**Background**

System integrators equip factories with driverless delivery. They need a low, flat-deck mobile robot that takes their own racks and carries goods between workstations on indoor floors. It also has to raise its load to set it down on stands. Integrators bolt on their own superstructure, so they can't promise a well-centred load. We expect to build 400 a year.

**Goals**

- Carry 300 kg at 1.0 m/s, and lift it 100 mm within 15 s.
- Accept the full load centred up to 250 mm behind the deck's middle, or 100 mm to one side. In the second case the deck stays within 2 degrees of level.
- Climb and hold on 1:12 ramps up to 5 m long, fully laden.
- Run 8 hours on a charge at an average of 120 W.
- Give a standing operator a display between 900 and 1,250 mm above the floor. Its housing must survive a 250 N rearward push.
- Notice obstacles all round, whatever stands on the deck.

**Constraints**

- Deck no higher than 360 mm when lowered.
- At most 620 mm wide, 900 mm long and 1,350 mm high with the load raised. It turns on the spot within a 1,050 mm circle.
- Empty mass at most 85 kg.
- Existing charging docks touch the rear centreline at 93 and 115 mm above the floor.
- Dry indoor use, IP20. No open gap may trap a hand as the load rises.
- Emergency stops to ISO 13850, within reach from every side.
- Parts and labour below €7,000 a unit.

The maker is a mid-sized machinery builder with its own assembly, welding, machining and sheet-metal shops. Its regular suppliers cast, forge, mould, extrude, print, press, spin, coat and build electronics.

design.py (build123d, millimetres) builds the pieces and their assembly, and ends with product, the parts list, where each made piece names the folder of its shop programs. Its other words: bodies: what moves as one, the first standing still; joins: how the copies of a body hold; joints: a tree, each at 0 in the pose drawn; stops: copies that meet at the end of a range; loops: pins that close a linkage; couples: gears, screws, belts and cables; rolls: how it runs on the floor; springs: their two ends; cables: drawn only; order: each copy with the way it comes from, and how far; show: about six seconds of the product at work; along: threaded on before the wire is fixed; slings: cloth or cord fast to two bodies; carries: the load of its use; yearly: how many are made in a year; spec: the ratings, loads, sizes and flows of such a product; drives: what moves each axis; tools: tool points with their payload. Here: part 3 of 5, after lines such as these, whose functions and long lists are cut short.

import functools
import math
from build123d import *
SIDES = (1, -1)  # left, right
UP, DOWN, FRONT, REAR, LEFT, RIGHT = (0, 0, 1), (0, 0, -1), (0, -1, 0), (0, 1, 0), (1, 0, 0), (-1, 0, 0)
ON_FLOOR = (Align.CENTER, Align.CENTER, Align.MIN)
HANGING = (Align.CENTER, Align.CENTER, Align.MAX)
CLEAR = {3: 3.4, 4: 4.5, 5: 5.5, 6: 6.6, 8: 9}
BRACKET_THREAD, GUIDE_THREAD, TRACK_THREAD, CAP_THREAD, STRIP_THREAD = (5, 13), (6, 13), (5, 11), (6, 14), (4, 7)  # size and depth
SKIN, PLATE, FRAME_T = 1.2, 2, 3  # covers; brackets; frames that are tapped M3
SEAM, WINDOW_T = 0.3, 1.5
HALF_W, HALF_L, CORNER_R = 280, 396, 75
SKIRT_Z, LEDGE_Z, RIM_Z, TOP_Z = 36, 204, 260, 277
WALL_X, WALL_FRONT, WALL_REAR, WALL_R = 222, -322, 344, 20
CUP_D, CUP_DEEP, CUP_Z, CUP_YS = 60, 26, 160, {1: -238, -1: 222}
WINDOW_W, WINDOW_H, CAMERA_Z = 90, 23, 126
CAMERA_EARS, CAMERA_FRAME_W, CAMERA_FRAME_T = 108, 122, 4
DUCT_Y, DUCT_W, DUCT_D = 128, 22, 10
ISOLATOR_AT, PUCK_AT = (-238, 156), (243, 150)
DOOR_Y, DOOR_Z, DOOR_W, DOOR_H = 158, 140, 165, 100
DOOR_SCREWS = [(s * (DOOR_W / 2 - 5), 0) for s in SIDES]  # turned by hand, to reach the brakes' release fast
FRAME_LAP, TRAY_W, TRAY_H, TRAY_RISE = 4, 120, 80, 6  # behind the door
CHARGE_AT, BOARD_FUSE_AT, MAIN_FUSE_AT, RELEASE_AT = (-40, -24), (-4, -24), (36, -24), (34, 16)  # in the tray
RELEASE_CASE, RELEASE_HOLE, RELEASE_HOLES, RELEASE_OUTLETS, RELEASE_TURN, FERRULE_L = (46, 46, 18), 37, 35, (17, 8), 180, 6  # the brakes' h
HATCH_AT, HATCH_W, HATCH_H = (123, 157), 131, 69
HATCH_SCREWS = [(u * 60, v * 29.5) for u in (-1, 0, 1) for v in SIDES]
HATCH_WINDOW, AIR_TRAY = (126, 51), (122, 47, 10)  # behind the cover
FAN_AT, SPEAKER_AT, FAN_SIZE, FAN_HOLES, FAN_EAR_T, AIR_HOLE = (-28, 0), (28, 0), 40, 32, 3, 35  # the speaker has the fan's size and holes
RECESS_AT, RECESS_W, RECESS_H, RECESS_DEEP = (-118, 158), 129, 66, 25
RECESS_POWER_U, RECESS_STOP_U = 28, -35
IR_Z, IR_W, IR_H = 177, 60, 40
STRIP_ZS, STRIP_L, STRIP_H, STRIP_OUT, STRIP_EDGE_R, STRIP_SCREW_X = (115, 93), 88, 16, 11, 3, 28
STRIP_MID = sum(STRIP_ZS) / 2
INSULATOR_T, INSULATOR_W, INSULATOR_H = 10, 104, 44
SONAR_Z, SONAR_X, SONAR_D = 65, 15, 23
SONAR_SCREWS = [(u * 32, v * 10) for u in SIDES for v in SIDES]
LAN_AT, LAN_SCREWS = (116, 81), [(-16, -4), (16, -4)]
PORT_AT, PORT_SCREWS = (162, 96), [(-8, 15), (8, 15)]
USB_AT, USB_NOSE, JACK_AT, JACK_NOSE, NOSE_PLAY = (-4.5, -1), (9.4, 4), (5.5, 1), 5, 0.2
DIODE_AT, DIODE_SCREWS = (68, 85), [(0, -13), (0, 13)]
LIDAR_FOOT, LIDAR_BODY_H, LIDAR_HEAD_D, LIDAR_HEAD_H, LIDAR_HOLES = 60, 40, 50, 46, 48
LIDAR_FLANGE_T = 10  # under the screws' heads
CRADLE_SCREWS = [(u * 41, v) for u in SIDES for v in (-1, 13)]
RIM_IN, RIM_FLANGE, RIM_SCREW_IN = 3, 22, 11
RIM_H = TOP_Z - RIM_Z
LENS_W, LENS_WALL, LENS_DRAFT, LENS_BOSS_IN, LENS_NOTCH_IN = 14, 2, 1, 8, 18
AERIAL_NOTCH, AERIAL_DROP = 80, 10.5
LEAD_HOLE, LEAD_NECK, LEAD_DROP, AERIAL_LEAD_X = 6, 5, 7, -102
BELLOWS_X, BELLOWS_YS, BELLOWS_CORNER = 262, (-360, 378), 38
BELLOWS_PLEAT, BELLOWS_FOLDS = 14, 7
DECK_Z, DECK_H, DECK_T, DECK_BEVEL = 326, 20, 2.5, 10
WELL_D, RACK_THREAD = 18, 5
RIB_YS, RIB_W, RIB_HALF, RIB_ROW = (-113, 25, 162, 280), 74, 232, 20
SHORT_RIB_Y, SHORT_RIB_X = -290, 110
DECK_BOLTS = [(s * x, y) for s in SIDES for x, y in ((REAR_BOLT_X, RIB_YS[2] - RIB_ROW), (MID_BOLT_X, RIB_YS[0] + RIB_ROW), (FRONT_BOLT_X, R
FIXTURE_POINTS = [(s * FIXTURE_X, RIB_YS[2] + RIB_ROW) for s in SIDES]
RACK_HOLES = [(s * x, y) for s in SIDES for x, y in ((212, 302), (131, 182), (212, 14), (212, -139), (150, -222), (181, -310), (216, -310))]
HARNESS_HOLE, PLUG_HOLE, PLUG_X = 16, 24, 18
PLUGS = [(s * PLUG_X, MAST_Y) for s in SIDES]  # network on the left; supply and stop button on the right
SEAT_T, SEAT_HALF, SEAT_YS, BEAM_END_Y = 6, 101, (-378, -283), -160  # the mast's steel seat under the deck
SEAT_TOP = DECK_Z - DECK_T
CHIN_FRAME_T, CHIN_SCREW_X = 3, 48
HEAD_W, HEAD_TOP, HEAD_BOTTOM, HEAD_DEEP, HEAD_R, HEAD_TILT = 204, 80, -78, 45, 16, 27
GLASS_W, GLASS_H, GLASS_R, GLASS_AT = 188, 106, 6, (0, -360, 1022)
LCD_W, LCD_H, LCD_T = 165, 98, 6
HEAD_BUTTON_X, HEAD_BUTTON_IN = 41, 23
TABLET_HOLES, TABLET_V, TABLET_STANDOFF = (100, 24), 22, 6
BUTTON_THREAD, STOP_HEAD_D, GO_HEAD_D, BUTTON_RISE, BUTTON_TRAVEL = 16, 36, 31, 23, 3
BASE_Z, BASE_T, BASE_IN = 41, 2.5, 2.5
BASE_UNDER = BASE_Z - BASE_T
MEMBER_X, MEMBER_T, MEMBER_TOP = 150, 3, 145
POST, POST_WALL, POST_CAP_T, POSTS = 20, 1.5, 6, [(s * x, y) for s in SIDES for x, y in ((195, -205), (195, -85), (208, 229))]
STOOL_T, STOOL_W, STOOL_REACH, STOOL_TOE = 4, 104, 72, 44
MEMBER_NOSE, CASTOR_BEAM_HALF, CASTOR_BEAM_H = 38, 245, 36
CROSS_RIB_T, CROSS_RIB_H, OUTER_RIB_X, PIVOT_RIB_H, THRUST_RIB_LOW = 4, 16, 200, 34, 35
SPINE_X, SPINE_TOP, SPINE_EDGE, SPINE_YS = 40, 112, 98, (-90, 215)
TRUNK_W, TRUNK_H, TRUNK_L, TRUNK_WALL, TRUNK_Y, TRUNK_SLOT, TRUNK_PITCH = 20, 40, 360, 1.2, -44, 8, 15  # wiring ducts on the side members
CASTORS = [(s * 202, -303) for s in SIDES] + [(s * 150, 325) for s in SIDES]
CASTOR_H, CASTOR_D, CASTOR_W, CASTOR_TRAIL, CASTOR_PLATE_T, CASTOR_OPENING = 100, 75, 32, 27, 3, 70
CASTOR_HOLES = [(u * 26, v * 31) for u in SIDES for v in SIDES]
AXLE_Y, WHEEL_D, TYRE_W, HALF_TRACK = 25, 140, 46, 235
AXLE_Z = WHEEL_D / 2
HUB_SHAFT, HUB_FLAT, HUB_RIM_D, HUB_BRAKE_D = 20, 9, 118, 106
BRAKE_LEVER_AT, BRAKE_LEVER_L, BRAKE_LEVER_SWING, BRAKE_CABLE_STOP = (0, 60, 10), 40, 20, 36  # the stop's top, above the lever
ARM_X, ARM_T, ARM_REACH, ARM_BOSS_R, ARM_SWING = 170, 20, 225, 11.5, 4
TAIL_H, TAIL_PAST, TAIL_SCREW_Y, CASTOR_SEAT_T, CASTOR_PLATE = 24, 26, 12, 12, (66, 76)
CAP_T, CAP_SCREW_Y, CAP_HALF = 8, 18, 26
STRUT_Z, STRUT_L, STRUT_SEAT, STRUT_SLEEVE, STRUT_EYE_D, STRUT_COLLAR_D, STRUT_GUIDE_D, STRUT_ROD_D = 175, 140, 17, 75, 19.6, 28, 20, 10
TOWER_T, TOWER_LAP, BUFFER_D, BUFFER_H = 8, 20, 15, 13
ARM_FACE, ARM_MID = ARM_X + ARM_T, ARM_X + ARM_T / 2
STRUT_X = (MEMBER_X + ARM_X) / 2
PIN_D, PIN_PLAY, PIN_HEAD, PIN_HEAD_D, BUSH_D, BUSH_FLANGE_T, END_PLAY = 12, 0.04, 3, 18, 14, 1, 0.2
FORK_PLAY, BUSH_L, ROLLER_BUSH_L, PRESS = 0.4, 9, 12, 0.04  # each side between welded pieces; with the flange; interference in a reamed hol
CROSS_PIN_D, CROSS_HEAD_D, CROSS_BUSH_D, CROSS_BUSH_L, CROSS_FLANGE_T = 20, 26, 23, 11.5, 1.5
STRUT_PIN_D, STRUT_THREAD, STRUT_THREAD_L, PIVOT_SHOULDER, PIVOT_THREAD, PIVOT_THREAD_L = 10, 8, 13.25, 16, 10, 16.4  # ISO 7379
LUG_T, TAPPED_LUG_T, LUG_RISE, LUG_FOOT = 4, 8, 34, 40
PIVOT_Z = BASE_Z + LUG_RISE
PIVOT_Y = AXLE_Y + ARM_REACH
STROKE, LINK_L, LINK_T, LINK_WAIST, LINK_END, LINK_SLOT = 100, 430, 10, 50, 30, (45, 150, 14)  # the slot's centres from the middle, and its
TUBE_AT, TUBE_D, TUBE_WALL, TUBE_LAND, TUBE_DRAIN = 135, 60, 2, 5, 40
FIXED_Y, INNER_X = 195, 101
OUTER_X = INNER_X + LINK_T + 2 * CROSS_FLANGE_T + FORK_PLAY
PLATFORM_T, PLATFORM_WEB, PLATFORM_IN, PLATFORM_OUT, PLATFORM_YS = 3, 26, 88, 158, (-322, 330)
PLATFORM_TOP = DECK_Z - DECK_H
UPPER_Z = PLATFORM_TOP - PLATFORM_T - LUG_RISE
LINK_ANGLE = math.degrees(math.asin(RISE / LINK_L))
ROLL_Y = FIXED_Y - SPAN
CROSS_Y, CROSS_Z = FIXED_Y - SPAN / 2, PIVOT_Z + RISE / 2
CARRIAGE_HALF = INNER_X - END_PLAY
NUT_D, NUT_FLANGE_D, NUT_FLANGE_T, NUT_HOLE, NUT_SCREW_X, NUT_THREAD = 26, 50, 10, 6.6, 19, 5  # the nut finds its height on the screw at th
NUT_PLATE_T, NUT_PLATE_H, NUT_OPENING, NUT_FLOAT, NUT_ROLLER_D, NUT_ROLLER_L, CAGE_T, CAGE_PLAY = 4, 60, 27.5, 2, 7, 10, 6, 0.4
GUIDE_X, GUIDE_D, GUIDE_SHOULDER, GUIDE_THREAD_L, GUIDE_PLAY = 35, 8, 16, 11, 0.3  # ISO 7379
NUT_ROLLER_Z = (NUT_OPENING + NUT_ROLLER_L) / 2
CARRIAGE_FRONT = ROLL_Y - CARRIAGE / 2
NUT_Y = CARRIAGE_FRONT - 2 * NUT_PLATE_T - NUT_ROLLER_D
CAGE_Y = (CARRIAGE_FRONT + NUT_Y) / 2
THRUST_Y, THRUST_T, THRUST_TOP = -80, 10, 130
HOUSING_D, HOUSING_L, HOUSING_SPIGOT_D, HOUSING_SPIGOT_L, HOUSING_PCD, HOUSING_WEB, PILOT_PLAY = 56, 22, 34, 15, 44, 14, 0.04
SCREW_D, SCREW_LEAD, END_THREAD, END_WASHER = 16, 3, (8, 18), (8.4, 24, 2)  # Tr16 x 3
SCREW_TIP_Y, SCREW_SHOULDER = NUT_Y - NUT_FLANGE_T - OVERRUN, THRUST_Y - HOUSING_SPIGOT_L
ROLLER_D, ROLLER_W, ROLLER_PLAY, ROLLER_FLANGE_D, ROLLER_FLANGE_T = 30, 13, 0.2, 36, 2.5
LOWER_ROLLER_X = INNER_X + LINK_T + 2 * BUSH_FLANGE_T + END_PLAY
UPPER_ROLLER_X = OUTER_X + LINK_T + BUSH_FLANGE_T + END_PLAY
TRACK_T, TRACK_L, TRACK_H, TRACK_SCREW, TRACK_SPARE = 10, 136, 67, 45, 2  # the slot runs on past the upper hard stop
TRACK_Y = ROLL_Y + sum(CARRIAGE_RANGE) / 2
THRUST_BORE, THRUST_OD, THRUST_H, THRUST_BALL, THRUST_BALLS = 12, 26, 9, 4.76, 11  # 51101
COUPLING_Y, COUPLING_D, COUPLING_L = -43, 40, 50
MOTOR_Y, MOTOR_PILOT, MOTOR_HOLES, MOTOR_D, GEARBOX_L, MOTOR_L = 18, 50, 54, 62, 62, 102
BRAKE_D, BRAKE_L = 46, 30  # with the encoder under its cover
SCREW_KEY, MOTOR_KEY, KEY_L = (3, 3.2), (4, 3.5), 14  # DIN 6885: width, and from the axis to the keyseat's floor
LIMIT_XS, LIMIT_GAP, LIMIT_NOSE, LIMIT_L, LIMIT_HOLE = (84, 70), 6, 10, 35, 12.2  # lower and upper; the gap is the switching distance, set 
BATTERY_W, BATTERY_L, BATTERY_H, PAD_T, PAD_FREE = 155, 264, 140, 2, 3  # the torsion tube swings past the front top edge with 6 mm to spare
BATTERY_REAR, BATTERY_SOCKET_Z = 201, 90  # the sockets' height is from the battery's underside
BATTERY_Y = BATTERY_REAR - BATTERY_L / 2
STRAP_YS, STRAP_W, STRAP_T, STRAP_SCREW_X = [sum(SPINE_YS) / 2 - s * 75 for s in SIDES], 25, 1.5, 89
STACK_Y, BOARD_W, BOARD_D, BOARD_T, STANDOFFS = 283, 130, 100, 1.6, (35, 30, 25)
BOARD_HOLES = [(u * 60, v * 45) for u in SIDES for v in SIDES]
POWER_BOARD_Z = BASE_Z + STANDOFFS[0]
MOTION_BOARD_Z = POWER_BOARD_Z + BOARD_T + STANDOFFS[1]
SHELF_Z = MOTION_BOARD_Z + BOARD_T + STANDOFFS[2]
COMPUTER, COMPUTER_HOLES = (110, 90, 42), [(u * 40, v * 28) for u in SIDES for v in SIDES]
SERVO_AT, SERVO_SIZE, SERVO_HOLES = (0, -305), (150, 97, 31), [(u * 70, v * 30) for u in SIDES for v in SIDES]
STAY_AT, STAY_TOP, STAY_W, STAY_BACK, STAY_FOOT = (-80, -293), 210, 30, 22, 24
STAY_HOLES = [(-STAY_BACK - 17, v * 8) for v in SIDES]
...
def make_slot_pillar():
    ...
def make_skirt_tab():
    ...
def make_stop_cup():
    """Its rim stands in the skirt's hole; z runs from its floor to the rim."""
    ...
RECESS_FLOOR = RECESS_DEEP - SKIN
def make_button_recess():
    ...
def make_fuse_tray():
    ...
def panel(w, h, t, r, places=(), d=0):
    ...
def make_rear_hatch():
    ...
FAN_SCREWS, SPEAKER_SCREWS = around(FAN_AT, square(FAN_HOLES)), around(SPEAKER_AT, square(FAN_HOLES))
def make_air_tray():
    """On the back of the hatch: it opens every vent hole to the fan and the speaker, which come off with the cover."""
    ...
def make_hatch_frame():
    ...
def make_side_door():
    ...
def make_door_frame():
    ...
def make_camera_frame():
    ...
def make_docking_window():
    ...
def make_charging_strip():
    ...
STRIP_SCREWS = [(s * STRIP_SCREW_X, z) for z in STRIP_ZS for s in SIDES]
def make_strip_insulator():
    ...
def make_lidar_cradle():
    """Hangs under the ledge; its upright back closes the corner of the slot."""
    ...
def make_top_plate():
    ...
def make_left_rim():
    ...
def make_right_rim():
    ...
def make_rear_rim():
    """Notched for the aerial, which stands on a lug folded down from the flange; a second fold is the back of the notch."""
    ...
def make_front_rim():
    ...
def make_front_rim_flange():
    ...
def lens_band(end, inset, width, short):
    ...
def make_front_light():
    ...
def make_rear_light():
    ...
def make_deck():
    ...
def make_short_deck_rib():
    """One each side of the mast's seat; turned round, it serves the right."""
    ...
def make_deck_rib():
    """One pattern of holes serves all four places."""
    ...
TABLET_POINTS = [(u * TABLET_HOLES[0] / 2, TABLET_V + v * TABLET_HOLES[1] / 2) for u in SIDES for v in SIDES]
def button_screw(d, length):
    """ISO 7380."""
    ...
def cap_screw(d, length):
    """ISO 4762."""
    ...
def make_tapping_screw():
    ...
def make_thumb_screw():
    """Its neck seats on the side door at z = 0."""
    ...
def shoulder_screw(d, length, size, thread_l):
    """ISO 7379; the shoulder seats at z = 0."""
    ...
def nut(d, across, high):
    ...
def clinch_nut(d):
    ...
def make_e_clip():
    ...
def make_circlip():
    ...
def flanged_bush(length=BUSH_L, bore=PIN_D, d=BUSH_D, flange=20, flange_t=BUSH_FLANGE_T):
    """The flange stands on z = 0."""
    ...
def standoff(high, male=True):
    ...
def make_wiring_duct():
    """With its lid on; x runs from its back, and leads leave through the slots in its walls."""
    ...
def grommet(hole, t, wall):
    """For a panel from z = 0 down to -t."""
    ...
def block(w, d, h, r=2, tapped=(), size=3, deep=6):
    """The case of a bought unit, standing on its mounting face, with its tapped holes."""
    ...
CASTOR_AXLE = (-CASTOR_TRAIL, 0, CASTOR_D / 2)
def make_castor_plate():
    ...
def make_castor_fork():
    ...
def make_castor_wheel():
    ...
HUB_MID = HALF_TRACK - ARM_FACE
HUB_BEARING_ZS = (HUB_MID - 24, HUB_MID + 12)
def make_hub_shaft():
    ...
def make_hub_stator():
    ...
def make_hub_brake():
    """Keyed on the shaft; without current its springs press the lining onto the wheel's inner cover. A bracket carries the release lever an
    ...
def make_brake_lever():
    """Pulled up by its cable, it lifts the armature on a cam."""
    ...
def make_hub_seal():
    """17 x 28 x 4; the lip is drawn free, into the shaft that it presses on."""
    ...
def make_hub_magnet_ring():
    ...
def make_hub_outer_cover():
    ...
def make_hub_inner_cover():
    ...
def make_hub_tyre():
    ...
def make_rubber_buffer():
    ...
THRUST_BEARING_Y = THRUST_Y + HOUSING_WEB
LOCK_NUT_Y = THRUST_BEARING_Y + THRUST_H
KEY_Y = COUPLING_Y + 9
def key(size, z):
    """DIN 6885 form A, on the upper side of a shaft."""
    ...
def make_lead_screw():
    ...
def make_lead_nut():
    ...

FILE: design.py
def make_nut_roller():
    with BuildPart() as roller:
        Cylinder(NUT_ROLLER_D / 2, NUT_ROLLER_L)
        chamfer(roller.edges().filter_by(GeomType.CIRCLE), 0.3)
    return roller.part


THRUST_TRACK_R = (THRUST_BORE + THRUST_OD) / 4


def thrust_washer(bore, groove_r):
    with BuildPart() as washer:
        add(ring(bore, THRUST_OD, (THRUST_H - 0.55 * THRUST_BALL) / 2, 0.2))
        with Locations((0, 0, THRUST_H / 2)):
            Torus(THRUST_TRACK_R, groove_r, mode=Mode.SUBTRACT)
    return washer.part


def make_thrust_race():
    """The shaft washer, which sits tight on the screw, with its caged balls."""
    with BuildPart() as race:
        add(thrust_washer(THRUST_BORE - 0.012, THRUST_BALL / 2 - 0.2))  # k6
        add(Pos(0, 0, THRUST_H / 2 - 0.8) * ring(THRUST_BORE + 1.5, THRUST_OD - 1.5, 1.6, 0))
        with Locations((0, 0, THRUST_H / 2)), PolarLocations(THRUST_TRACK_R, THRUST_BALLS):
            Sphere(THRUST_BALL / 2)
    return race.part


def make_thrust_washer():
    return thrust_washer(THRUST_BORE + 1, THRUST_BALL / 2 + 0.02)


def make_coupling():
    with BuildPart() as coupling:
        r, end = COUPLING_D / 2, COUPLING_L
        revolve(turned([(5, 0), (r, 0), (r, 19), (r - 1, 19), (r - 1, 31), (r, 31), (r, end), (6, end), (6, 25), (5, 25)]), Axis.Z)
        for (width, floor), z in ((SCREW_KEY, 0), (MOTOR_KEY, end / 2)):
            with Locations((0, 0, z)):
                Box(width, floor + width + 0.2, end / 2, align=(Align.CENTER, Align.MAX, Align.MIN), mode=Mode.SUBTRACT)
    return coupling.part


def make_lift_gearbox():
    with BuildPart() as gearbox:
        add(panel(MOTOR_HOLES + 12, MOTOR_HOLES + 12, 8, 5, square(MOTOR_HOLES), CLEAR[5]))
        Cylinder(MOTOR_D / 2, GEARBOX_L, align=ON_FLOOR)
        Cylinder((MOTOR_PILOT - PILOT_PLAY) / 2, 3, align=HANGING)
        Hole(6.03, 14)
    return gearbox.part


def make_lift_motor():
    with BuildPart() as motor:
        r = MOTOR_D / 2 - 1
        revolve(turned([(0, 0), (r, 0), (r, MOTOR_L, 1), (0, MOTOR_L)]), Axis.Z)
    return motor.part


def make_lift_brake():
    with BuildPart() as brake:
        revolve(turned([(0, 0), (BRAKE_D / 2, 0), (BRAKE_D / 2, BRAKE_L, 2), (0, BRAKE_L)]), Axis.Z)
    return brake.part


def make_lift_motor_shaft():
    with BuildPart() as shaft:
        revolve(turned([(0, -29), (5.5, -29), (6, -28.5), (6, 14), (0, 14)]), Axis.Z)
        add(key(MOTOR_KEY, -20))
    return shaft.part


def make_limit_switch():
    with BuildPart() as switch:
        Cylinder(6, LIMIT_L, align=HANGING)
    return switch.part


# ---------------------------------------------------------------- electrics

def make_battery():
    with BuildPart() as battery:
        add(block(BATTERY_W, BATTERY_L, BATTERY_H, 4))
        with Locations(*[(x, BATTERY_L / 2, BATTERY_SOCKET_Z) for x in (-30, 0, 30)]):  # keyed power, data and charge sockets
            Box(22, 16, 12)
    return battery.part


def driver_case(w, d, h, places, body):
    """A unit that is screwed down through the ears of its foot."""
    with BuildPart() as unit:
        add(panel(w, d, UNIT_FOOT_T, 3, places, CLEAR[4]))
        add(block(*body, h))
    return unit.part


def make_servo_driver():
    with BuildPart() as driver:
        add(driver_case(*SERVO_SIZE, SERVO_HOLES, (128, 90)))
        with Locations((0, 0, SERVO_SIZE[2])), GridLocations(10, 0, 11, 1):
            Box(5, 90, 12, mode=Mode.SUBTRACT)  # fins
        with Locations((0, 50, 10)), GridLocations(44, 0, 3, 1):
            Box(38, 14, 12)  # plug-in terminals
    return driver.part


def make_lift_driver():
    return driver_case(44, 92, 30, UNIT_HOLES, (44, 68))


def make_safety_relay():
    return driver_case(36, 92, 50, UNIT_HOLES, (36, 68))


def make_contactor():
    with BuildPart() as contactor:
        add(driver_case(42, 92, 20, UNIT_HOLES, (42, 56)))
        Cylinder(20, CONTACTOR_H, align=ON_FLOOR)
        with Locations(*[(0, s * STUD_Y, CONTACTOR_H) for s in SIDES]):
            Cylinder(STUD_D / 2, STUD_L, align=ON_FLOOR)
    return contactor.part


def make_precharge_fuse():
    """Its ring lug lies under the nut of the contactor's output stud, so no thin wire is left unfused."""
    reach, w, length, high = TAP_FUSE
    with BuildPart() as fuse:
        with BuildSketch():
            SlotCenterPoint((0, reach / 2), (0, 0), 2 * STUD_D)
            Circle(STUD_D / 2 + 0.2, mode=Mode.SUBTRACT)
        extrude(amount=TAP_LUG_T)
        add(Pos(0, reach + length / 2) * block(w, length, high))
    return fuse.part


def make_computer():
    with BuildPart() as computer:
        add(block(*COMPUTER, 4, COMPUTER_HOLES))
        with Locations((0, 0, COMPUTER[2])), GridLocations(8, 0, 11, 1):
            Box(4, COMPUTER[1], 14, mode=Mode.SUBTRACT)  # fins
    return computer.part


def make_lidar():
    with BuildPart() as lidar:
        add(Pos(0, 0, -LIDAR_BODY_H) * panel(LIDAR_FOOT, LIDAR_FOOT, LIDAR_BODY_H, 4, square(LIDAR_HOLES), CLEAR[3]))
        r = LIDAR_HEAD_D / 2
        revolve(turned([(0, 0), (r + 2, 0), (r + 2, 2), (r, 4), (r - 1.5, LIDAR_HEAD_H, 4), (0, LIDAR_HEAD_H)]), Axis.Z)
        holes(Plane.XY, square(LIDAR_HOLES), 6, LIDAR_BODY_H - LIDAR_FLANGE_T)
    return lidar.part


CAMERA_SEAT_Y = bow_y(CAMERA_FRAME_W / 2, SKIN) + CAMERA_FRAME_T


def make_front_camera():
    """z points forward from the face that seats on the frame; the nose fills the skirt's opening."""
    nose = CAMERA_SEAT_Y + HALF_L - 0.6
    with BuildPart() as camera:
        add(Pos(0, 0, -PLATE) * panel(CAMERA_EARS + 10, 14, PLATE, 4, [(s * CAMERA_EARS / 2, 0) for s in SIDES], CLEAR[3]))
        Box(WINDOW_W + 6, WINDOW_H + 3, 22, align=HANGING)
        with BuildSketch():
            SlotOverall(WINDOW_W - 2 * SEAM, WINDOW_H - 2 * SEAM)
        extrude(amount=nose)
        with Locations((0, 0, nose)), GridLocations(24, 0, 3, 1):
            CounterSinkHole(3, 5.5, 1.5, 140)
    return camera.part


def make_chin_camera():
    with BuildPart() as camera:
        add(block(2 * CHIN_SCREW_X + 8, 20, 12, 3, [(s * CHIN_SCREW_X, 0) for s in SIDES], deep=7))
        holes(Plane.XY, [(k * 24, 0) for k in (-1, 0, 1)], 9, 1)
    return camera.part


def make_docking_receiver():
    return block(IR_W + 8, IR_H + 6, 14)


def make_sonar():
    with BuildPart() as sonar:
        add(block(72, 30, 16, 3, SONAR_SCREWS))
        with Locations(*[(s * SONAR_X, 0, 0) for s in SIDES]):
            Cylinder(SONAR_D / 2 - SEAM, SKIN + 0.5, align=HANGING)
            with Locations((0, 0, -SKIN - 0.5)):
                Cone(9.5, 7, 5, align=ON_FLOOR, mode=Mode.SUBTRACT)
    return sonar.part


def make_network_socket():
    with BuildPart() as socket:
        add(block(40, 16, 8, 3, LAN_SCREWS))
        add(block(18, 14, 18))
        window(Plane.XY, (0, 0), 11.9, 10, 0.3, 14)
    return socket.part


def service_socket(tapped):
    nose = SKIN + NOSE_PLAY
    with BuildPart() as socket:
        add(block(26, 40 if tapped else 14, 12, 2, tapped))
        add(Pos(*USB_AT, -nose) * panel(*USB_NOSE, nose, 1.6))
        with Locations(JACK_AT):
            Cylinder(JACK_NOSE / 2, nose, align=HANGING)
        window(Plane.XY, USB_AT, 8.4, 2.6, 1.2, 5)
        holes(Plane.XY, [JACK_AT], 3.6, 11)
    return socket.part


def make_fan():
    with BuildPart() as fan:
        add(panel(FAN_SIZE, FAN_SIZE, 10, 3, square(FAN_HOLES), CLEAR[3]))
        holes(Plane.XY, [(0, 0)], FAN_SIZE - 3)
        with Locations(*[(u, v, FAN_EAR_T) for u, v in square(FAN_HOLES + 3)]):  # open corners
            Cylinder(5.4, 10, align=ON_FLOOR, mode=Mode.SUBTRACT)
        Cylinder(10, 10, align=ON_FLOOR)
        with Locations((0, 0, 5)), PolarLocations(14, 7):
            Box(10, 8, 1, rotation=(40, 0, 0))
    return fan.part


def make_speaker():
    r = AIR_HOLE / 2
    with BuildPart() as speaker:
        add(panel(FAN_SIZE, FAN_SIZE, FAN_EAR_T, 4, square(FAN_HOLES), CLEAR[3]))
        revolve(turned([(0, 0), (r + 1.5, 0), (r + 1.5, 4), (12, 10), (12, 18), (0, 18)]), Axis.Z)
        Cone(r, 6, 7, align=ON_FLOOR, mode=Mode.SUBTRACT)
    return speaker.part


def panel_part(thread, deep, front):
    """A part that seats on a panel at z = 0 by its collar, with a threaded barrel behind."""
    with BuildPart() as part:
        revolve(turned([(0, -deep), (thread / 2 - 1, -deep), (thread / 2 - 1, -12), (thread / 2, -12), (thread / 2, 0)] + front), Axis.Z)
    return part.part


def make_button_body():
    return panel_part(BUTTON_THREAD, 26, [(10.5, 0), (10.5, 7, 1), (7.1, 7), (7.1, 6 - BUTTON_TRAVEL), (0, 6 - BUTTON_TRAVEL)])


def mushroom(d):
    with BuildPart() as head:
        under = BUTTON_RISE - 13
        revolve(turned([(0, 6), (7, 6), (7, under), (d / 2 - 3, under), (d / 2, under + 3), (d / 2, BUTTON_RISE, 9.5), (0, BUTTON_RISE)]), Axis.Z)
    return head.part


def gx16_socket(deep):
    return panel_part(BUTTON_THREAD, deep, [(9.5, 0), (9.5, 2), (8, 2), (8, 9), (6.5, 9), (6.5, 1), (0, 1)])


PLUG_TOP = 38


def make_mast_plug():
    """Its ring is screwed onto the socket."""
    with BuildPart() as plug:
        revolve(turned([(0, 2), (6.4, 2), (6.4, 9), (8, 9), (8, 3), (9.2, 3), (9.2, 12), (7.5, 13), (7.5, PLUG_TOP, 1), (0, PLUG_TOP)]), Axis.Z)
    return plug.part


def make_power_button():
    return panel_part(22, 28, [(12.5, 0), (12.5, 1), (11, 2.2), (8.4, 2.2), (8.4, 1), (8, 1), (8, 2), (0, 2)])


def make_isolator_body():
    return panel_part(22, 26, [(14, 0), (14, 2), (5.1, 2), (5.1, -2.9), (7.1, -2.9), (7.1, -6), (0, -6)])


def make_isolator_key():
    with BuildPart() as key:
        revolve(turned([(0, -6), (7, -6), (7, -3), (5, -3), (5, 2.1), (13, 2.1), (12, 6), (0, 6)]), Axis.Z)
        add(Pos(0, 0, 6) * block(9, 25, 32, 3))
    return key.part


CAM_R, CAM_DEEP = 20, 8  # the knob's face cam


def make_release_case():
    """Behind the tray's floor; it holds the knob's cam, its detent and the switch, and both cables leave its back."""
    deep, outlets = RELEASE_CASE[2], [(u, 0) for u in RELEASE_OUTLETS]
    with BuildPart() as case:
        add(block(*RELEASE_CASE, 3, square(RELEASE_HOLES)))
        revolve(turned([(0, 0), (5.1, 0), (5.1, 4.9), (CAM_R + 0.1, 4.9), (CAM_R + 0.1, CAM_DEEP), (0, CAM_DEEP)]), Axis.Z, mode=Mode.SUBTRACT)
        with Locations(*[(u, v, deep) for u, v in outlets]):
            Cylinder(4, FERRULE_L, align=ON_FLOOR)
        holes(Plane.XY.offset(deep), outlets, 2, deep - CAM_DEEP)
    return case.part


def make_release_knob():
    d = RELEASE_HOLE - 2
    with BuildPart() as knob:
        revolve(turned([(0, -CAM_DEEP), (CAM_R, -CAM_DEEP), (CAM_R, -5), (5, -5), (5, 0.1), (d / 2, 0.1), (d / 2, 4, 1), (0, 4)]), Axis.Z)
        add(Pos(0, 0, 4) * block(d - 2, 9, 18, 4))
    return knob.part


def make_aerial():
    with BuildPart() as aerial:
        revolve(turned([(0, -9), (3.175, -9), (3.175, 0), (5, 0), (5, 14), (4, 14), (4, 24), (6, 24), (6, 118, 4), (0, 118)]), Axis.Z)
    return aerial.part


def light_strip(end):
    inset = LENS_W - LENS_WALL - 3
    with BuildPart() as lamp:
        extrude(Plane.XY.offset(LENS_WALL - RIM_H) * lens_band(end, inset, 2, LENS_NOTCH_IN - 3), amount=12)
    return lamp.part


def make_touch_screen():
    with BuildPart() as screen:
        add(Pos(0, 0, -SKIN) * panel(GLASS_W, GLASS_H, SKIN, GLASS_R))
        with Locations((0, 0, -SKIN)):
            Box(LCD_W, LCD_H, LCD_T, align=HANGING)
    return screen.part


def make_screen_computer():
    with BuildPart() as board:
        add(panel(TABLET_HOLES[0] + 10, TABLET_HOLES[1] + 10, BOARD_T, 2, around((0, -TABLET_V), TABLET_POINTS), 3.2))
        Box(80, 26, 8, align=ON_FLOOR)
    return board.part


def bellows_ring(inset, z):
    x, (front, rear), cut = BELLOWS_X, BELLOWS_YS, BELLOWS_CORNER
    half = [(x - cut, front), (x, front + cut), (x, rear - cut), (x - cut, rear)]
    return Pos(0, 0, z) * outline(shifted(half + [(-u, v) for u, v in reversed(half)], inset, closed=True))


BELLOWS_H = DECK_Z - DECK_T - TOP_Z - PLATE


def make_bellows():
    folds = [((k % 2) * BELLOWS_PLEAT, k * BELLOWS_H / (2 * BELLOWS_FOLDS)) for k in range(2 * BELLOWS_FOLDS + 1)]
    with BuildPart() as bellows:
        loft([bellows_ring(inset, z) for inset, z in folds], ruled=True)
        loft([bellows_ring(inset + 3, z) for inset, z in folds], ruled=True, mode=Mode.SUBTRACT)
        with Locations((0, BELLOWS_YS[0], BELLOWS_H)):  # notched round the mast's seat and its beams
            Box(2 * SEAT_HALF + 2, 60, SEAT_T + 1, align=HANGING, mode=Mode.SUBTRACT)
            with GridLocations(2 * SEAT_HALF + SEAT_T, 0, 2, 1):
                Box(SEAT_T + 2, 60, SEAT_TOP - PLATFORM_TOP + 1, align=HANGING, mode=Mode.SUBTRACT)
    return bellows.part


# ---------------------------------------------------------------- places

def beside(s, x, t, y=0, z=0, turn=0):
    """For a flat piece that fills x to x + t on side s; its own x and y lie along the robot's y and z."""
    return at((x if s > 0 else -x - t, y, z), LEFT, (0, cos(turn), sin(turn)))


def outward(s, x, y, z, way=1):
    return at((s * x, y, z), (s * way, 0, 0))


def on(plane, places, offset=0, flip=False):
    return [plane.location * Pos(u, v, offset) * Rot(180 * flip, 0, 0) for u, v in places]


def level(z, places, flip=False):
    return on(Plane.XY, places, z, flip)


def at_pivots(xs, way):
    """For ribs in line with the front (-1) or the rear (1) of the feet of the scissor's lugs."""
    return [at((s * sum(xs) / 2, FIXED_Y + way * (LUG_FOOT + CROSS_RIB_T) / 2, BASE_Z), FRONT) for s in SIDES]


def across(y):
    """For a rib of each side whose front face lies at y."""
    return [at((0, y + CROSS_RIB_T, BASE_Z), FRONT), at((0, y, BASE_Z), REAR, RIGHT)]


def along_screw(y):
    return at((0, y, PIVOT_Z), REAR)


INNER_LUG_X, TAPPED_LUG_X = INNER_X - FORK_PLAY - LUG_T, INNER_X + LINK_T + BUSH_FLANGE_T + FORK_PLAY
OUTER_LUG_XS = (OUTER_X - BUSH_FLANGE_T - FORK_PLAY - LUG_T, OUTER_X + LINK_T + FORK_PLAY)
ARM_LUG_XS = (ARM_X - BUSH_FLANGE_T - FORK_PLAY - LUG_T, ARM_FACE + BUSH_FLANGE_T + FORK_PLAY)
INNER_ENDS = [(ROLL_Y, PIVOT_Z), (FIXED_Y, UPPER_Z)]
ROLLERS = [(s, x, z) for x, z in ((LOWER_ROLLER_X, PIVOT_Z), (UPPER_ROLLER_X, UPPER_Z)) for s in SIDES]
TUBE_Y, TUBE_Z = CROSS_Y - TUBE_AT * cos(LINK_ANGLE), CROSS_Z + TUBE_AT * sin(LINK_ANGLE)
CASTOR_SEATS = [Location((x, y, CASTOR_H), (0, 0, 180 * (x < 0))) for x, y in CASTORS[2:]]
HUBS = [at((s * ARM_FACE, AXLE_Y, AXLE_Z), (s, 0, 0), (0, s, 0)) for s in SIDES]
CASTOR_PLACES = [Pos(x, y, 0) for x, y in CASTORS]
HATCH = Plane(REAR_PANEL.location * Pos(*HATCH_AT))
DOOR = Plane(LEFT_PANEL.location * Pos(-DOOR_Y, DOOR_Z))
RECESSES = [REAR_PANEL.location * Pos(*RECESS_AT), DOOR.location * Pos(0, TRAY_RISE, FRAME_T)]
CUPS = [outward(s, HALF_W - CUP_DEEP, y, CUP_Z) for s, y in CUP_YS.items()]
CAMERA = at((0, CAMERA_SEAT_Y, CAMERA_Z), FRONT)
AERIAL = at((-AERIAL_NOTCH + 6, HALF_L - RIM_IN - RIM_FLANGE / 2 + 0.5, TOP_Z - AERIAL_DROP), LEFT)
LEAD_HOLES = [outward(s, WALL_X, y, TOP_Z - LEAD_DROP) for s in SIDES for y in LIGHT_LEAD_YS] + [at((AERIAL_LEAD_X, WALL_REAR, TOP_Z - AERIAL_DROP), REAR)]
TABLET_W = PLATE - HEAD_DEEP + TABLET_STANDOFF
CASTOR_SCREWS = [p for castor in CASTORS for p in around(castor, CASTOR_HOLES)]
(DATA_SOCKET, MAST_SOCKET), MAST_SOCKET_DEEP = level(SEAT_TOP, PLUGS), 14
AIR_FLOOR = AIR_TRAY[2] + SKIN


def in_recess(k, u, v=0):
    return RECESSES[k] * Pos(u, v, RECESS_FLOOR) * Rot(180, 0, 0)


def on_head(u):
    return HEAD.location * at((u, HEAD_TOP, -HEAD_BUTTON_IN), REAR)


STOPS = [*CUPS, in_recess(0, RECESS_STOP_U), on_head(-HEAD_BUTTON_X)]
GO_BUTTON, POWER_BUTTON = on_head(HEAD_BUTTON_X), in_recess(0, RECESS_POWER_U)
FUSE, BOARD_FUSE, CHARGE_SOCKET, RELEASE = [in_recess(1, *place) for place in (MAIN_FUSE_AT, BOARD_FUSE_AT, CHARGE_AT, RELEASE_AT)]
BRAKE_LEVERS = [p * Pos(BRAKE_LEVER_AT) for p in HUBS]
STUDS = level(BASE_Z + CONTACTOR_H, around(CONTACTOR_AT, [(0, -STUD_Y), (0, STUD_Y)]))  # input and output
ISOLATOR, PUCK = Pos(*ISOLATOR_AT, LEDGE_Z), Pos(*PUCK_AT, LEDGE_Z)
BEHIND_PANEL, TURNED_OVER = Pos(0, 0, -SKIN) * Rot(180, 0, 0), Pos(0, 0, TRACK_T) * Rot(180, 0, 0)


def copies(shape, places):
    return [place * shape for place in places]


if __name__ == "__main__":
    assembly = Compound(children=[
        Pos(0, 0, BASE_Z) * make_base_plate(),  # Base plate-1
        *copies(make_castor_stool(), CASTOR_PLACES[:2]),  # Castor stool
        *copies(make_side_member(), [beside(s, MEMBER_X, MEMBER_T) for s in SIDES]),  # Side member
        at((0, CASTORS[0][1] - MEMBER_NOSE, CASTOR_H + STOOL_T), FRONT) * make_castor_beam(),  # Castor beam-1
        *copies(make_cross_rib(), at_pivots(CROSS_RIB_XS, -1)),  # Cross rib
        at((0, LUG_RIB_Y, 0), FRONT) * make_rear_bulkhead(),  # Rear bulkhead-1
        *copies(make_outer_rib(), at_pivots(OUTER_RIB_XS, 1)),  # Outer rib
        *copies(make_pivot_rib(), across(PIVOT_Y)),  # Pivot rib
        *copies(make_spine_tail(), [at((s * (SPINE_X + CROSS_RIB_T / 2), (LUG_RIB_Y + PIVOT_Y) / 2, BASE_Z), LEFT) for s in SIDES]),  # Spine tail
        *copies(make_thrust_rib(), across(THRUST_Y - CROSS_RIB_T)),  # Thrust rib
        *copies(clinch_nut(4), level(BASE_UNDER, BASE_NUTS, flip=True)),  # Base nut
        *copies(clinch_nut(6), level(CASTOR_H + STOOL_T, CASTOR_SCREWS[:8])),  # Castor nut
        *copies(clinch_nut(4), level(SPINE_TOP - PLATE, STRAP_SCREWS, flip=True)),  # Strap nut
        *copies(make_post(), level(BASE_Z, POSTS)),  # Post
        *copies(make_post_cap(), level(TOP_Z - POST_CAP_T, POSTS)),  # Post cap
        *copies(make_spine(), [Location((0, sum(SPINE_YS) / 2, 0), (0, 0, turn)) for turn in (0, 180)]),  # Spine
        at((0, THRUST_Y, PIVOT_Z), FRONT) * make_thrust_wall(),  # Thrust wall-1
        *copies(make_arm_lug(), [beside(s, x, LUG_T, PIVOT_Y, PIVOT_Z) for s in SIDES for x in ARM_LUG_XS]),  # Arm lug
        *copies(make_lug(), [beside(s, x, LUG_T, FIXED_Y, PIVOT_Z) for s in SIDES for x in OUTER_LUG_XS]),  # Lug
        *copies(make_lug(), [beside(s, INNER_LUG_X, LUG_T, FIXED_Y, UPPER_Z, 180) for s in SIDES]),  # Lug
        *copies(make_tapped_lug(), [beside(s, TAPPED_LUG_X, TAPPED_LUG_T, FIXED_Y, UPPER_Z, 180) for s in SIDES]),  # Tapped lug
        *copies(make_spring_tower(), [beside(s, MEMBER_X - TOWER_T, TOWER_T, AXLE_Y + STRUT_L, STRUT_Z) for s in SIDES]),  # Spring tower
        *copies(make_wiring_duct(), [Location((s * MEMBER_X, TRUNK_Y, MEMBER_TOP - TRUNK_H / 2), (0, 0, 90 + 90 * s)) for s in SIDES]),  # Wiring duct

        *copies(make_castor_plate(), CASTOR_PLACES),  # Castor plate
        *copies(make_castor_fork(), CASTOR_PLACES),  # Castor fork
        *copies(make_castor_wheel(), [p * at(CASTOR_AXLE, FRONT) for p in CASTOR_PLACES]),  # Castor wheel
        *copies(button_screw(6, 12), level(CASTOR_H - CASTOR_PLATE_T, CASTOR_SCREWS, flip=True)),  # Castor screw

        *copies(make_hub_shaft(), HUBS),  # Hub shaft
        *copies(make_hub_brake(), HUBS),  # Hub brake
        *copies(make_brake_lever(), BRAKE_LEVERS),  # Brake lever
        *copies(make_hub_stator(), [p * Pos(0, 0, HUB_MID) for p in HUBS]),  # Hub stator
        *copies(ring(17, 44, 1.6, 0), [p * Pos(0, 0, HUB_MID - 10.6) for p in HUBS]),  # Hub encoder
        *copies(ring(17, 35, 10), [p * Pos(0, 0, z) for p in HUBS for z in HUB_BEARING_ZS]),  # Hub bearing
        *copies(make_hub_seal(), [p * Pos(0, 0, HUB_MID - 29) for p in HUBS]),  # Hub seal
        *copies(make_hub_magnet_ring(), [p * Pos(0, 0, HUB_MID) for p in HUBS]),  # Hub magnet ring
        *copies(make_hub_inner_cover(), [p * at((0, 0, HUB_MID - 19), DOWN) for p in HUBS]),  # Hub inner cover
        *copies(make_hub_outer_cover(), [p * Pos(0, 0, HUB_MID + 19) for p in HUBS]),  # Hub outer cover
        *copies(make_hub_tyre(), [p * Pos(0, 0, HUB_MID) for p in HUBS]),  # Hub tyre
        *copies(make_suspension_arm(), [beside(s, ARM_X, ARM_T, AXLE_Y, AXLE_Z) for s in SIDES]),  # Suspension arm
        *copies(flanged_bush(), [outward(s, x, PIVOT_Y, PIVOT_Z, way) for s in SIDES for x, way in ((ARM_X, -1), (ARM_FACE, 1))]),  # Arm bush
        *copies(make_axle_cap(), level(AXLE_Z - HUB_FLAT - CAP_T, [(s * ARM_MID, AXLE_Y) for s in SIDES])),  # Axle cap
        *copies(button_screw(6, 20), level(AXLE_Z - HUB_FLAT - CAP_T, [(s * ARM_MID, AXLE_Y + v * CAP_SCREW_Y) for s in SIDES for v in SIDES], flip=True)),  # Cap screw
        *copies(make_castor_seat(), CASTOR_SEATS),  # Castor seat
        *copies(cap_screw(8, 35), [p for place in CASTOR_SEATS for p in on(Plane(place), TAIL_HOLES, CASTOR_SEAT_T + TAIL_H)]),  # Tail screw
        *copies(make_arm_pin(), [outward(s, ARM_LUG_XS[1] + LUG_T, PIVOT_Y, PIVOT_Z, -1) for s in SIDES]),  # Arm pin

        *copies(make_e_clip(), [at((s * (ARM_LUG_XS[1] + LUG_T - ARM_GRIP - 0.1), PIVOT_Y, PIVOT_Z), (-s, 0, 0), DOWN) for s in SIDES]),  # Arm clip
        *copies(make_strut_rod(), [at((s * STRUT_X, AXLE_Y, STRUT_Z), REAR) for s in SIDES]),  # Strut rod
        *copies(make_strut_sleeve(), [at((s * STRUT_X, AXLE_Y + STRUT_L, STRUT_Z), FRONT) for s in SIDES]),  # Strut sleeve
        *copies(make_suspension_spring(), [at((s * STRUT_X, AXLE_Y + STRUT_SEAT, STRUT_Z), REAR) for s in SIDES]),  # Suspension spring
        *copies(shoulder_screw(STRUT_PIN_D, ARM_X - MEMBER_X, STRUT_THREAD, STRUT_THREAD_L), [outward(s, x, y, STRUT_Z, way) for x, y, way in ((ARM_X, AXLE_Y, -1), (MEMBER_X, AXLE_Y + STRUT_L, 1)) for s in SIDES]),  # Strut screw
        *copies(nut(STRUT_THREAD, 13, 4), [outward(s, MEMBER_X - TOWER_T, AXLE_Y + STRUT_L, STRUT_Z, -1) for s in SIDES]),  # Strut nut
        *copies(make_rubber_buffer(), level(BASE_Z, BUFFERS)),  # Droop buffer

        *copies(make_inner_link(), [beside(s, INNER_X, LINK_T, CROSS_Y, CROSS_Z, LINK_ANGLE) for s in SIDES]),  # Inner link
        *copies(make_outer_link(), [beside(s, OUTER_X, LINK_T, CROSS_Y, CROSS_Z, -LINK_ANGLE) for s in SIDES]),  # Outer link
        outward(1, 0, TUBE_Y, TUBE_Z) * make_torsion_tube(),  # Torsion tube-1
        *copies(flanged_bush(), [outward(s, INNER_X + LINK_T, y, z) for s in SIDES for y, z in INNER_ENDS] + [outward(s, OUTER_X, FIXED_Y, PIVOT_Z, -1) for s in SIDES]),  # Link bush
        *copies(flanged_bush(CROSS_BUSH_L, CROSS_PIN_D, CROSS_BUSH_D, 30, CROSS_FLANGE_T), [outward(s, x, CROSS_Y, CROSS_Z, way) for x, way in ((INNER_X + LINK_T, 1), (OUTER_X, -1)) for s in SIDES]),  # Cross bush
        *copies(make_cross_pin(), [outward(s, INNER_X, CROSS_Y, CROSS_Z) for s in SIDES]),  # Cross pin
        *copies(make_circlip(), [outward(s, INNER_X + CROSS_GRIP + 0.05, CROSS_Y, CROSS_Z) for s in SIDES]),  # Cross clip
        *copies(make_lug_pin(), [outward(s, OUTER_LUG_XS[0], FIXED_Y, PIVOT_Z) for s in SIDES]),  # Lug pin
        *copies(make_e_clip(), [at((s * (OUTER_LUG_XS[0] + LUG_GRIP + 0.1), FIXED_Y, PIVOT_Z), (s, 0, 0), DOWN) for s in SIDES]),  # Lug clip
        *copies(shoulder_screw(PIN_D, PIVOT_SHOULDER, PIVOT_THREAD, PIVOT_THREAD_L), [outward(s, TAPPED_LUG_X, FIXED_Y, UPPER_Z, -1) for s in SIDES]),  # Pivot screw
        at((0, ROLL_Y, PIVOT_Z), FRONT) * make_carriage(),  # Carriage-1
        *copies(make_carriage_pin(), [outward(s, CARRIAGE_HALF, ROLL_Y, PIVOT_Z) for s in SIDES]),  # Carriage pin
        *copies(make_roller_pin(), [outward(s, OUTER_X, ROLL_Y, UPPER_Z) for s in SIDES]),  # Roller pin
        *copies(make_roller(), [outward(s, x, ROLL_Y, z) for s, x, z in ROLLERS]),  # Roller
        *copies(flanged_bush(ROLLER_BUSH_L), [outward(s, x, ROLL_Y, z, -1) for s, x, z in ROLLERS]),  # Roller bush
        *copies(make_e_clip(), [at((s * (x + ROLLER_W + END_PLAY + 0.1), ROLL_Y, z), (s, 0, 0), DOWN) for s, x, z in ROLLERS]),  # Roller clip
        *copies(make_roller_track(), [beside(s, x + ROLLER_W - TRACK_T, TRACK_T, TRACK_Y, z) * (TURNED_OVER if z == UPPER_Z else Pos()) for s, x, z in ROLLERS]),  # Roller track
        *copies(button_screw(5, 12), level(BASE_UNDER, LOWER_TRACK_SCREWS, flip=True) + level(PLATFORM_TOP, UPPER_TRACK_SCREWS)),  # Track screw
        Pos(0, 0, PLATFORM_TOP) * make_lift_platform(),  # Lift platform-1
        Pos(0, 0, SEAT_TOP) * make_mast_seat(),  # Mast seat-1
        *copies(make_mast_beam(), [beside(s, SEAT_HALF, SEAT_T, 0, PLATFORM_TOP) for s in SIDES]),  # Mast beam
        *copies(clinch_nut(6), level(PLATFORM_TOP - PLATFORM_T, DECK_BOLTS, flip=True)),  # Deck nut
        along_screw(0) * make_lead_screw(),  # Lead screw-1
        along_screw(KEY_Y) * key(SCREW_KEY, 0),  # Screw key-1
        along_screw(CARRIAGE_FRONT - NUT_PLATE_T) * make_carriage_plate(),  # Carriage plate-1
        along_screw(CAGE_Y - CAGE_T / 2) * make_roller_cage(),  # Roller cage-1
        *copies(make_nut_roller(), [Pos(0, CAGE_Y, PIVOT_Z + s * NUT_ROLLER_Z) for s in SIDES]),  # Nut roller
        along_screw(NUT_Y) * make_nut_plate(),  # Nut plate-1
        *copies(shoulder_screw(GUIDE_D, GUIDE_SHOULDER, GUIDE_THREAD[0], GUIDE_THREAD_L), [at((s * GUIDE_X, CARRIAGE_FRONT, PIVOT_Z), FRONT) for s in SIDES]),  # Guide screw
        along_screw(NUT_Y) * make_lead_nut(),  # Lead nut-1
        *copies(ring(5.3, 10, 1, 0), [at((s * NUT_SCREW_X, NUT_Y - NUT_FLANGE_T, PIVOT_Z), FRONT) for s in SIDES]),  # Nut washer
        *copies(cap_screw(NUT_THREAD, 16), [at((s * NUT_SCREW_X, NUT_Y - NUT_FLANGE_T - 1, PIVOT_Z), FRONT) for s in SIDES]),  # Nut screw
        at((0, SCREW_TIP_Y, PIVOT_Z), FRONT) * ring(*END_WASHER, 0),  # End washer-1
        at((0, SCREW_TIP_Y - END_WASHER[2], PIVOT_Z), FRONT) * cap_screw(END_THREAD[0], 16),  # End screw-1
        along_screw(THRUST_Y) * make_bearing_housing(),  # Bearing housing-1
        *copies(cap_screw(5, 30), on(Plane(along_screw(THRUST_Y + HOUSING_L)), HOUSING_HOLES)),  # Housing screw
        along_screw(SCREW_SHOULDER) * ring(17.2, 28, 8, 0.3),  # Bearing outer ring-1
        along_screw(SCREW_SHOULDER) * ring(12, 17.1, 8, 0),  # Bearing inner ring-1
        along_screw(THRUST_BEARING_Y) * make_thrust_washer(),  # Thrust washer-1
        at((0, LOCK_NUT_Y, PIVOT_Z), FRONT) * make_thrust_race(),  # Thrust race-1
        *copies(nut(12, 18, 6), [along_screw(LOCK_NUT_Y + k * 6) for k in (0, 1)]),  # Lock nut
        along_screw(COUPLING_Y) * make_coupling(),  # Coupling-1
        along_screw(THRUST_Y) * make_motor_bracket(),  # Motor bracket-1
        *copies(cap_screw(5, 20), on(Plane(along_screw(THRUST_Y - THRUST_T)), BRACKET_HOLES, flip=True)),  # Bracket screw
        along_screw(MOTOR_Y) * make_lift_gearbox(),  # Lift gearbox-1
        along_screw(MOTOR_Y + GEARBOX_L) * make_lift_motor(),  # Lift motor-1
        along_screw(MOTOR_Y + GEARBOX_L + MOTOR_L) * make_lift_brake(),  # Lift brake-1
        along_screw(MOTOR_Y) * make_lift_motor_shaft(),  # Lift motor shaft-1
        *copies(cap_screw(5, 18), on(Plane(along_screw(MOTOR_Y + 8)), BRACKET_HOLES)),  # Motor screw
        Pos(*LIMIT_BRACKET_AT, BASE_Z) * make_limit_bracket(),  # Limit bracket-1
        *copies(make_limit_switch(), LIMIT_FACES),  # Limit switch
        *copies(nut(12, 17, 4), [at((x, y - back, PIVOT_Z), REAR) for x, y, t in ((*LIMIT_BRACKET_AT, PLATE), (LIMIT_XS[1], THRUST_Y, CROSS_RIB_T)) for back in (0, t + 4)]),  # Limit nut
        *copies(clinch_nut(4), level(BASE_Z + PLATE, LIMIT_SCREWS)),  # Bracket nut
        *copies(button_screw(4, 8), level(BASE_UNDER, LIMIT_SCREWS, flip=True)),  # Limit screw

        *copies(panel(30, BATTERY_L - 20, PAD_FREE, 1), level(SPINE_TOP, [(s * 60, BATTERY_Y) for s in SIDES])),  # Battery pad
        Pos(0, BATTERY_Y, SPINE_TOP + PAD_T) * make_battery(),  # Battery-1
        *copies(make_battery_strap(), level(SPINE_TOP, [(0, y) for y in STRAP_YS])),  # Battery strap
        *copies(button_screw(4, 6), level(SPINE_TOP + STRAP_T, STRAP_SCREWS)),  # Strap screw
        Pos(*SERVO_AT, BASE_Z) * make_servo_driver(),  # Servo driver-1
        Pos(*LIFT_DRIVER_AT, BASE_Z) * make_lift_driver(),  # Lift driver-1
        Pos(*CONTACTOR_AT, BASE_Z) * make_contactor(),  # Contactor-1
        STUDS[1] * make_precharge_fuse(),  # Precharge fuse-1
        *copies(nut(STUD_D, 10, 5.2), [STUDS[0], STUDS[1] * Pos(0, 0, TAP_LUG_T)]),  # Stud nut
        Pos(*RELAY_AT, BASE_Z) * make_safety_relay(),  # Safety relay-1
        *copies(button_screw(4, 8), level(BASE_Z + UNIT_FOOT_T, UNIT_SCREWS)),  # Unit screw
        Pos(*STAY_AT, BASE_Z) * make_harness_stay(),  # Harness stay-1
        *copies(button_screw(4, 8), level(BASE_Z + DECK_T, around(STAY_AT, STAY_HOLES))),  # Stay screw
        *copies(standoff(STANDOFFS[0], male=False), level(BASE_Z, around((0, STACK_Y), BOARD_HOLES))),  # Low standoff
        *copies(button_screw(3, 8), level(BASE_UNDER, around((0, STACK_Y), BOARD_HOLES), flip=True)),  # Stack screw
        Pos(0, STACK_Y, POWER_BOARD_Z) * make_power_board(),  # Power board-1
        *copies(standoff(STANDOFFS[1]), level(POWER_BOARD_Z + BOARD_T, around((0, STACK_Y), BOARD_HOLES))),  # Middle standoff
        Pos(0, STACK_Y, MOTION_BOARD_Z) * make_motion_board(),  # Motion board-1
        *copies(standoff(STANDOFFS[2]), level(MOTION_BOARD_Z + BOARD_T, around((0, STACK_Y), BOARD_HOLES))),  # Top standoff
        Pos(0, STACK_Y, SHELF_Z) * make_computer_shelf(),  # Computer shelf-1
        *copies(button_screw(3, 6), level(SHELF_Z + PLATE, around((0, STACK_Y), BOARD_HOLES))),  # Shelf screw
        Pos(0, STACK_Y, SHELF_Z + PLATE) * make_computer(),  # Navigation computer-1
        *copies(button_screw(3, 6), level(SHELF_Z, around((0, STACK_Y), COMPUTER_HOLES), flip=True)),  # Computer screw

        Location() * make_front_skirt(),  # Front skirt-1
        Location() * make_rear_skirt(),  # Rear skirt-1
        Pos(0, 0, LEDGE_Z) * make_ledge(),  # Ledge-1
        Pos(0, 0, LEDGE_Z) * make_rear_ledge(),  # Rear ledge-1
        Pos(0, 0, LEDGE_Z) * make_front_slot_wall(),  # Front slot wall-1
        Pos(0, 0, LEDGE_Z) * make_rear_slot_wall(),  # Rear slot wall-1
        Pos(-WALL_X, DUCT_Y, LEDGE_Z) * make_slot_pillar(),  # Slot pillar-1
        *copies(grommet(LEAD_HOLE, SKIN, 1), LEAD_HOLES),  # Lead grommet
        *copies(make_skirt_tab(), TABS),  # Skirt tab
        *copies(clinch_nut(4), level(BASE_Z + PLATE, TAB_SCREWS)),  # Tab nut
        *copies(button_screw(4, 8), level(BASE_UNDER, TAB_SCREWS, flip=True)),  # Tab screw
        *copies(make_stop_cup(), CUPS),  # Stop cup
        RECESSES[0] * make_button_recess(),  # Button recess-1
        RECESSES[1] * make_fuse_tray(),  # Fuse tray-1
        HATCH.location * make_hatch_frame(),  # Hatch frame-1
        HATCH.location * Pos(0, 0, -SKIN) * make_rear_hatch(),  # Rear hatch-1
        *copies(button_screw(3, 5), on(HATCH, HATCH_SCREWS, -SKIN, flip=True)),  # Hatch screw
        HATCH.location * make_air_tray(),  # Air tray-1
        *copies(clinch_nut(3), on(HATCH, FAN_SCREWS + SPEAKER_SCREWS, AIR_TRAY[2], flip=True)),  # Tray nut
        HATCH.location * Pos(*FAN_AT, AIR_FLOOR) * make_fan(),  # Fan-1
        *copies(button_screw(3, 6), on(HATCH, FAN_SCREWS, AIR_FLOOR + FAN_EAR_T)),  # Fan screw
        HATCH.location * Pos(*SPEAKER_AT, AIR_FLOOR) * make_speaker(),  # Speaker-1
        *copies(button_screw(3, 6), on(HATCH, SPEAKER_SCREWS, AIR_FLOOR + FAN_EAR_T)),  # Speaker screw
        DOOR.location * make_door_frame(),  # Door frame-1
        DOOR.location * Pos(0, 0, -SKIN) * make_side_door(),  # Side door-1
        *copies(make_thumb_screw(), on(DOOR, DOOR_SCREWS, -SKIN, flip=True)),  # Thumb screw
        CAMERA * make_camera_frame(),  # Camera frame-1
        CAMERA * make_front_camera(),  # Front camera-1
        *copies(button_screw(3, 5), on(Plane(CAMERA), [(s * CAMERA_EARS / 2, 0) for s in SIDES], -PLATE, flip=True)),  # Camera screw
        REAR_PANEL.location * Pos(0, IR_Z) * make_docking_receiver(),  # Docking receiver-1
        REAR_PANEL.location * Pos(0, IR_Z, -WINDOW_T) * make_docking_window(),  # Docking window-1
        REAR_PANEL.location * Pos(0, STRIP_MID) * make_strip_insulator(),  # Strip insulator-1
        *copies(make_charging_strip(), on(REAR_PANEL, [(0, z) for z in STRIP_ZS], flip=True)),  # Charging strip
        *copies(button_screw(4, 16), on(REAR_PANEL, STRIP_SCREWS, INSULATOR_T)),  # Strip screw
        REAR_PANEL.location * Pos(0, SONAR_Z) * make_sonar(),  # Sonar-1
        REAR_PANEL.location * Pos(*LAN_AT) * make_network_socket(),  # Network socket-1
        REAR_PANEL.location * Pos(*PORT_AT) * service_socket(PORT_SCREWS),  # Service socket-1
        REAR_PANEL.location * Pos(*DIODE_AT) * block(18, 36, 16, 2, DIODE_SCREWS),  # Charge switch-1
        *copies(button_screw(3, 8), on(REAR_PANEL, INSULATOR_SCREWS, -SKIN, flip=True)),  # Insulator screw
        *copies(button_screw(3, 6), on(REAR_PANEL, PANEL_SCREWS, -SKIN, flip=True)),  # Panel screw
        *copies(make_lidar_cradle(), LIDARS),  # Lidar cradle
        *copies(clinch_nut(3), [p for place in LIDARS for p in on(Plane(place), CRADLE_SCREWS, -SKIN - PLATE, flip=True)]),  # Cradle nut
        *copies(make_lidar(), LIDARS),  # Lidar
        *copies(clinch_nut(3), [p for place in LIDARS for p in on(Plane(place), square(LIDAR_HOLES), -LIDAR_BODY_H - PLATE, flip=True)]),  # Lidar nut
        *copies(cap_screw(3, 14), [p for place in LIDARS for p in on(Plane(place), square(LIDAR_HOLES), LIDAR_FLANGE_T - LIDAR_BODY_H)]),  # Lidar screw
        *copies(button_screw(3, 5), [p for place in LIDARS for p in on(Plane(place), CRADLE_SCREWS)]),  # Cradle screw
        *copies(make_button_body(), STOPS),  # Stop body
        *copies(mushroom(STOP_HEAD_D), STOPS),  # Stop head
        GO_BUTTON * make_button_body(),  # Start body-1
        GO_BUTTON * mushroom(GO_HEAD_D),  # Start head-1
        POWER_BUTTON * make_power_button(),  # Power button-1
        ISOLATOR * make_isolator_body(),  # Isolator body-1
        ISOLATOR * make_isolator_key(),  # Isolator key-1
        FUSE * panel_part(22, 16, [(13, 0), (13, 3), (10, 3), (10, 14, 2), (0, 14)]),  # Fuse holder-1
        BOARD_FUSE * panel_part(BUTTON_THREAD, 16, [(10, 0), (10, 2), (7, 2), (7, 12, 2), (0, 12)]),  # Board fuse holder-1
        CHARGE_SOCKET * gx16_socket(16),  # Charge socket-1
        RELEASE * BEHIND_PANEL * make_release_case(),  # Release case-1
        RELEASE * Pos(0, 0, -SKIN) * make_release_knob(),  # Release knob-1
        *copies(button_screw(3, 6), on(Plane(RELEASE), square(RELEASE_HOLES))),  # Release screw
        PUCK * panel_part(BUTTON_THREAD, 13, [(18, 0), (18, 12, 6), (0, 12)]),  # Radio aerial-1
        *copies(nut(BUTTON_THREAD, 19, 3), [p * BEHIND_PANEL for p in (*STOPS, GO_BUTTON, CHARGE_SOCKET, PUCK, BOARD_FUSE)] + level(SEAT_TOP - SEAT_T, PLUGS, flip=True)),  # Panel nut M16
        *copies(nut(22, 25, 3), [p * BEHIND_PANEL for p in (POWER_BUTTON, ISOLATOR, FUSE)]),  # Panel nut M22

        Pos(0, 0, TOP_Z) * make_top_plate(),  # Top plate-1
        *copies(button_screw(6, 8), level(TOP_Z + PLATE, POSTS)),  # Post screw
        Pos(HALF_W - RIM_IN, 0, TOP_Z) * make_left_rim(),  # Left rim-1
        Pos(RIM_IN - HALF_W, 0, TOP_Z) * make_right_rim(),  # Right rim-1
        Pos(0, 0, TOP_Z) * make_front_rim(),  # Front rim-1
        Pos(0, 0, TOP_Z) * make_front_rim_flange(),  # Front rim flange-1
        Pos(0, HALF_L - RIM_IN, TOP_Z) * make_rear_rim(),  # Rear rim-1
        *copies(clinch_nut(4), level(TOP_Z - SKIN, RIM_SCREWS, flip=True)),  # Rim nut
        *copies(button_screw(4, 6), level(TOP_Z + PLATE, RIM_SCREWS)),  # Rim screw
        *copies(make_front_light(), LENS_PLACES["front"]),  # Front light
        *copies(make_rear_light(), LENS_PLACES["rear"]),  # Rear light
        *copies(light_strip("front"), LENS_PLACES["front"]),  # Front LED strip
        *copies(light_strip("rear"), LENS_PLACES["rear"]),  # Rear LED strip
        *copies(make_tapping_screw(), level(TOP_Z + PLATE, LENS_SCREWS)),  # Light screw

        AERIAL * make_aerial(),  # WiFi aerial-1
        AERIAL * BEHIND_PANEL * nut(6.35, 8, 2),  # Aerial nut-1
        Pos(0, 0, TOP_Z + PLATE) * make_bellows(),  # Bellows-1

        Pos(0, 0, DECK_Z) * make_deck(),  # Deck-1
        *copies(make_deck_rib(), level(PLATFORM_TOP, [(0, y) for y in RIB_YS])),  # Deck rib
        *copies(make_short_deck_rib(), [Location((0, SHORT_RIB_Y, PLATFORM_TOP), (0, 0, turn)) for turn in (0, 180)]),  # Short deck rib
        *copies(clinch_nut(6), level(PLATFORM_TOP, FIXTURE_POINTS, flip=True)),  # Fixture nut
        *copies(clinch_nut(RACK_THREAD), level(SEAT_TOP, RACK_HOLES, flip=True)),  # Rack nut
        *copies(button_screw(6, 10), level(PLATFORM_TOP + PLATE, DECK_BOLTS)),  # Deck screw
        Pos(*STAY_AT, STAY_TOP) * grommet(HARNESS_HOLE, DECK_T, 2),  # Grommet-1
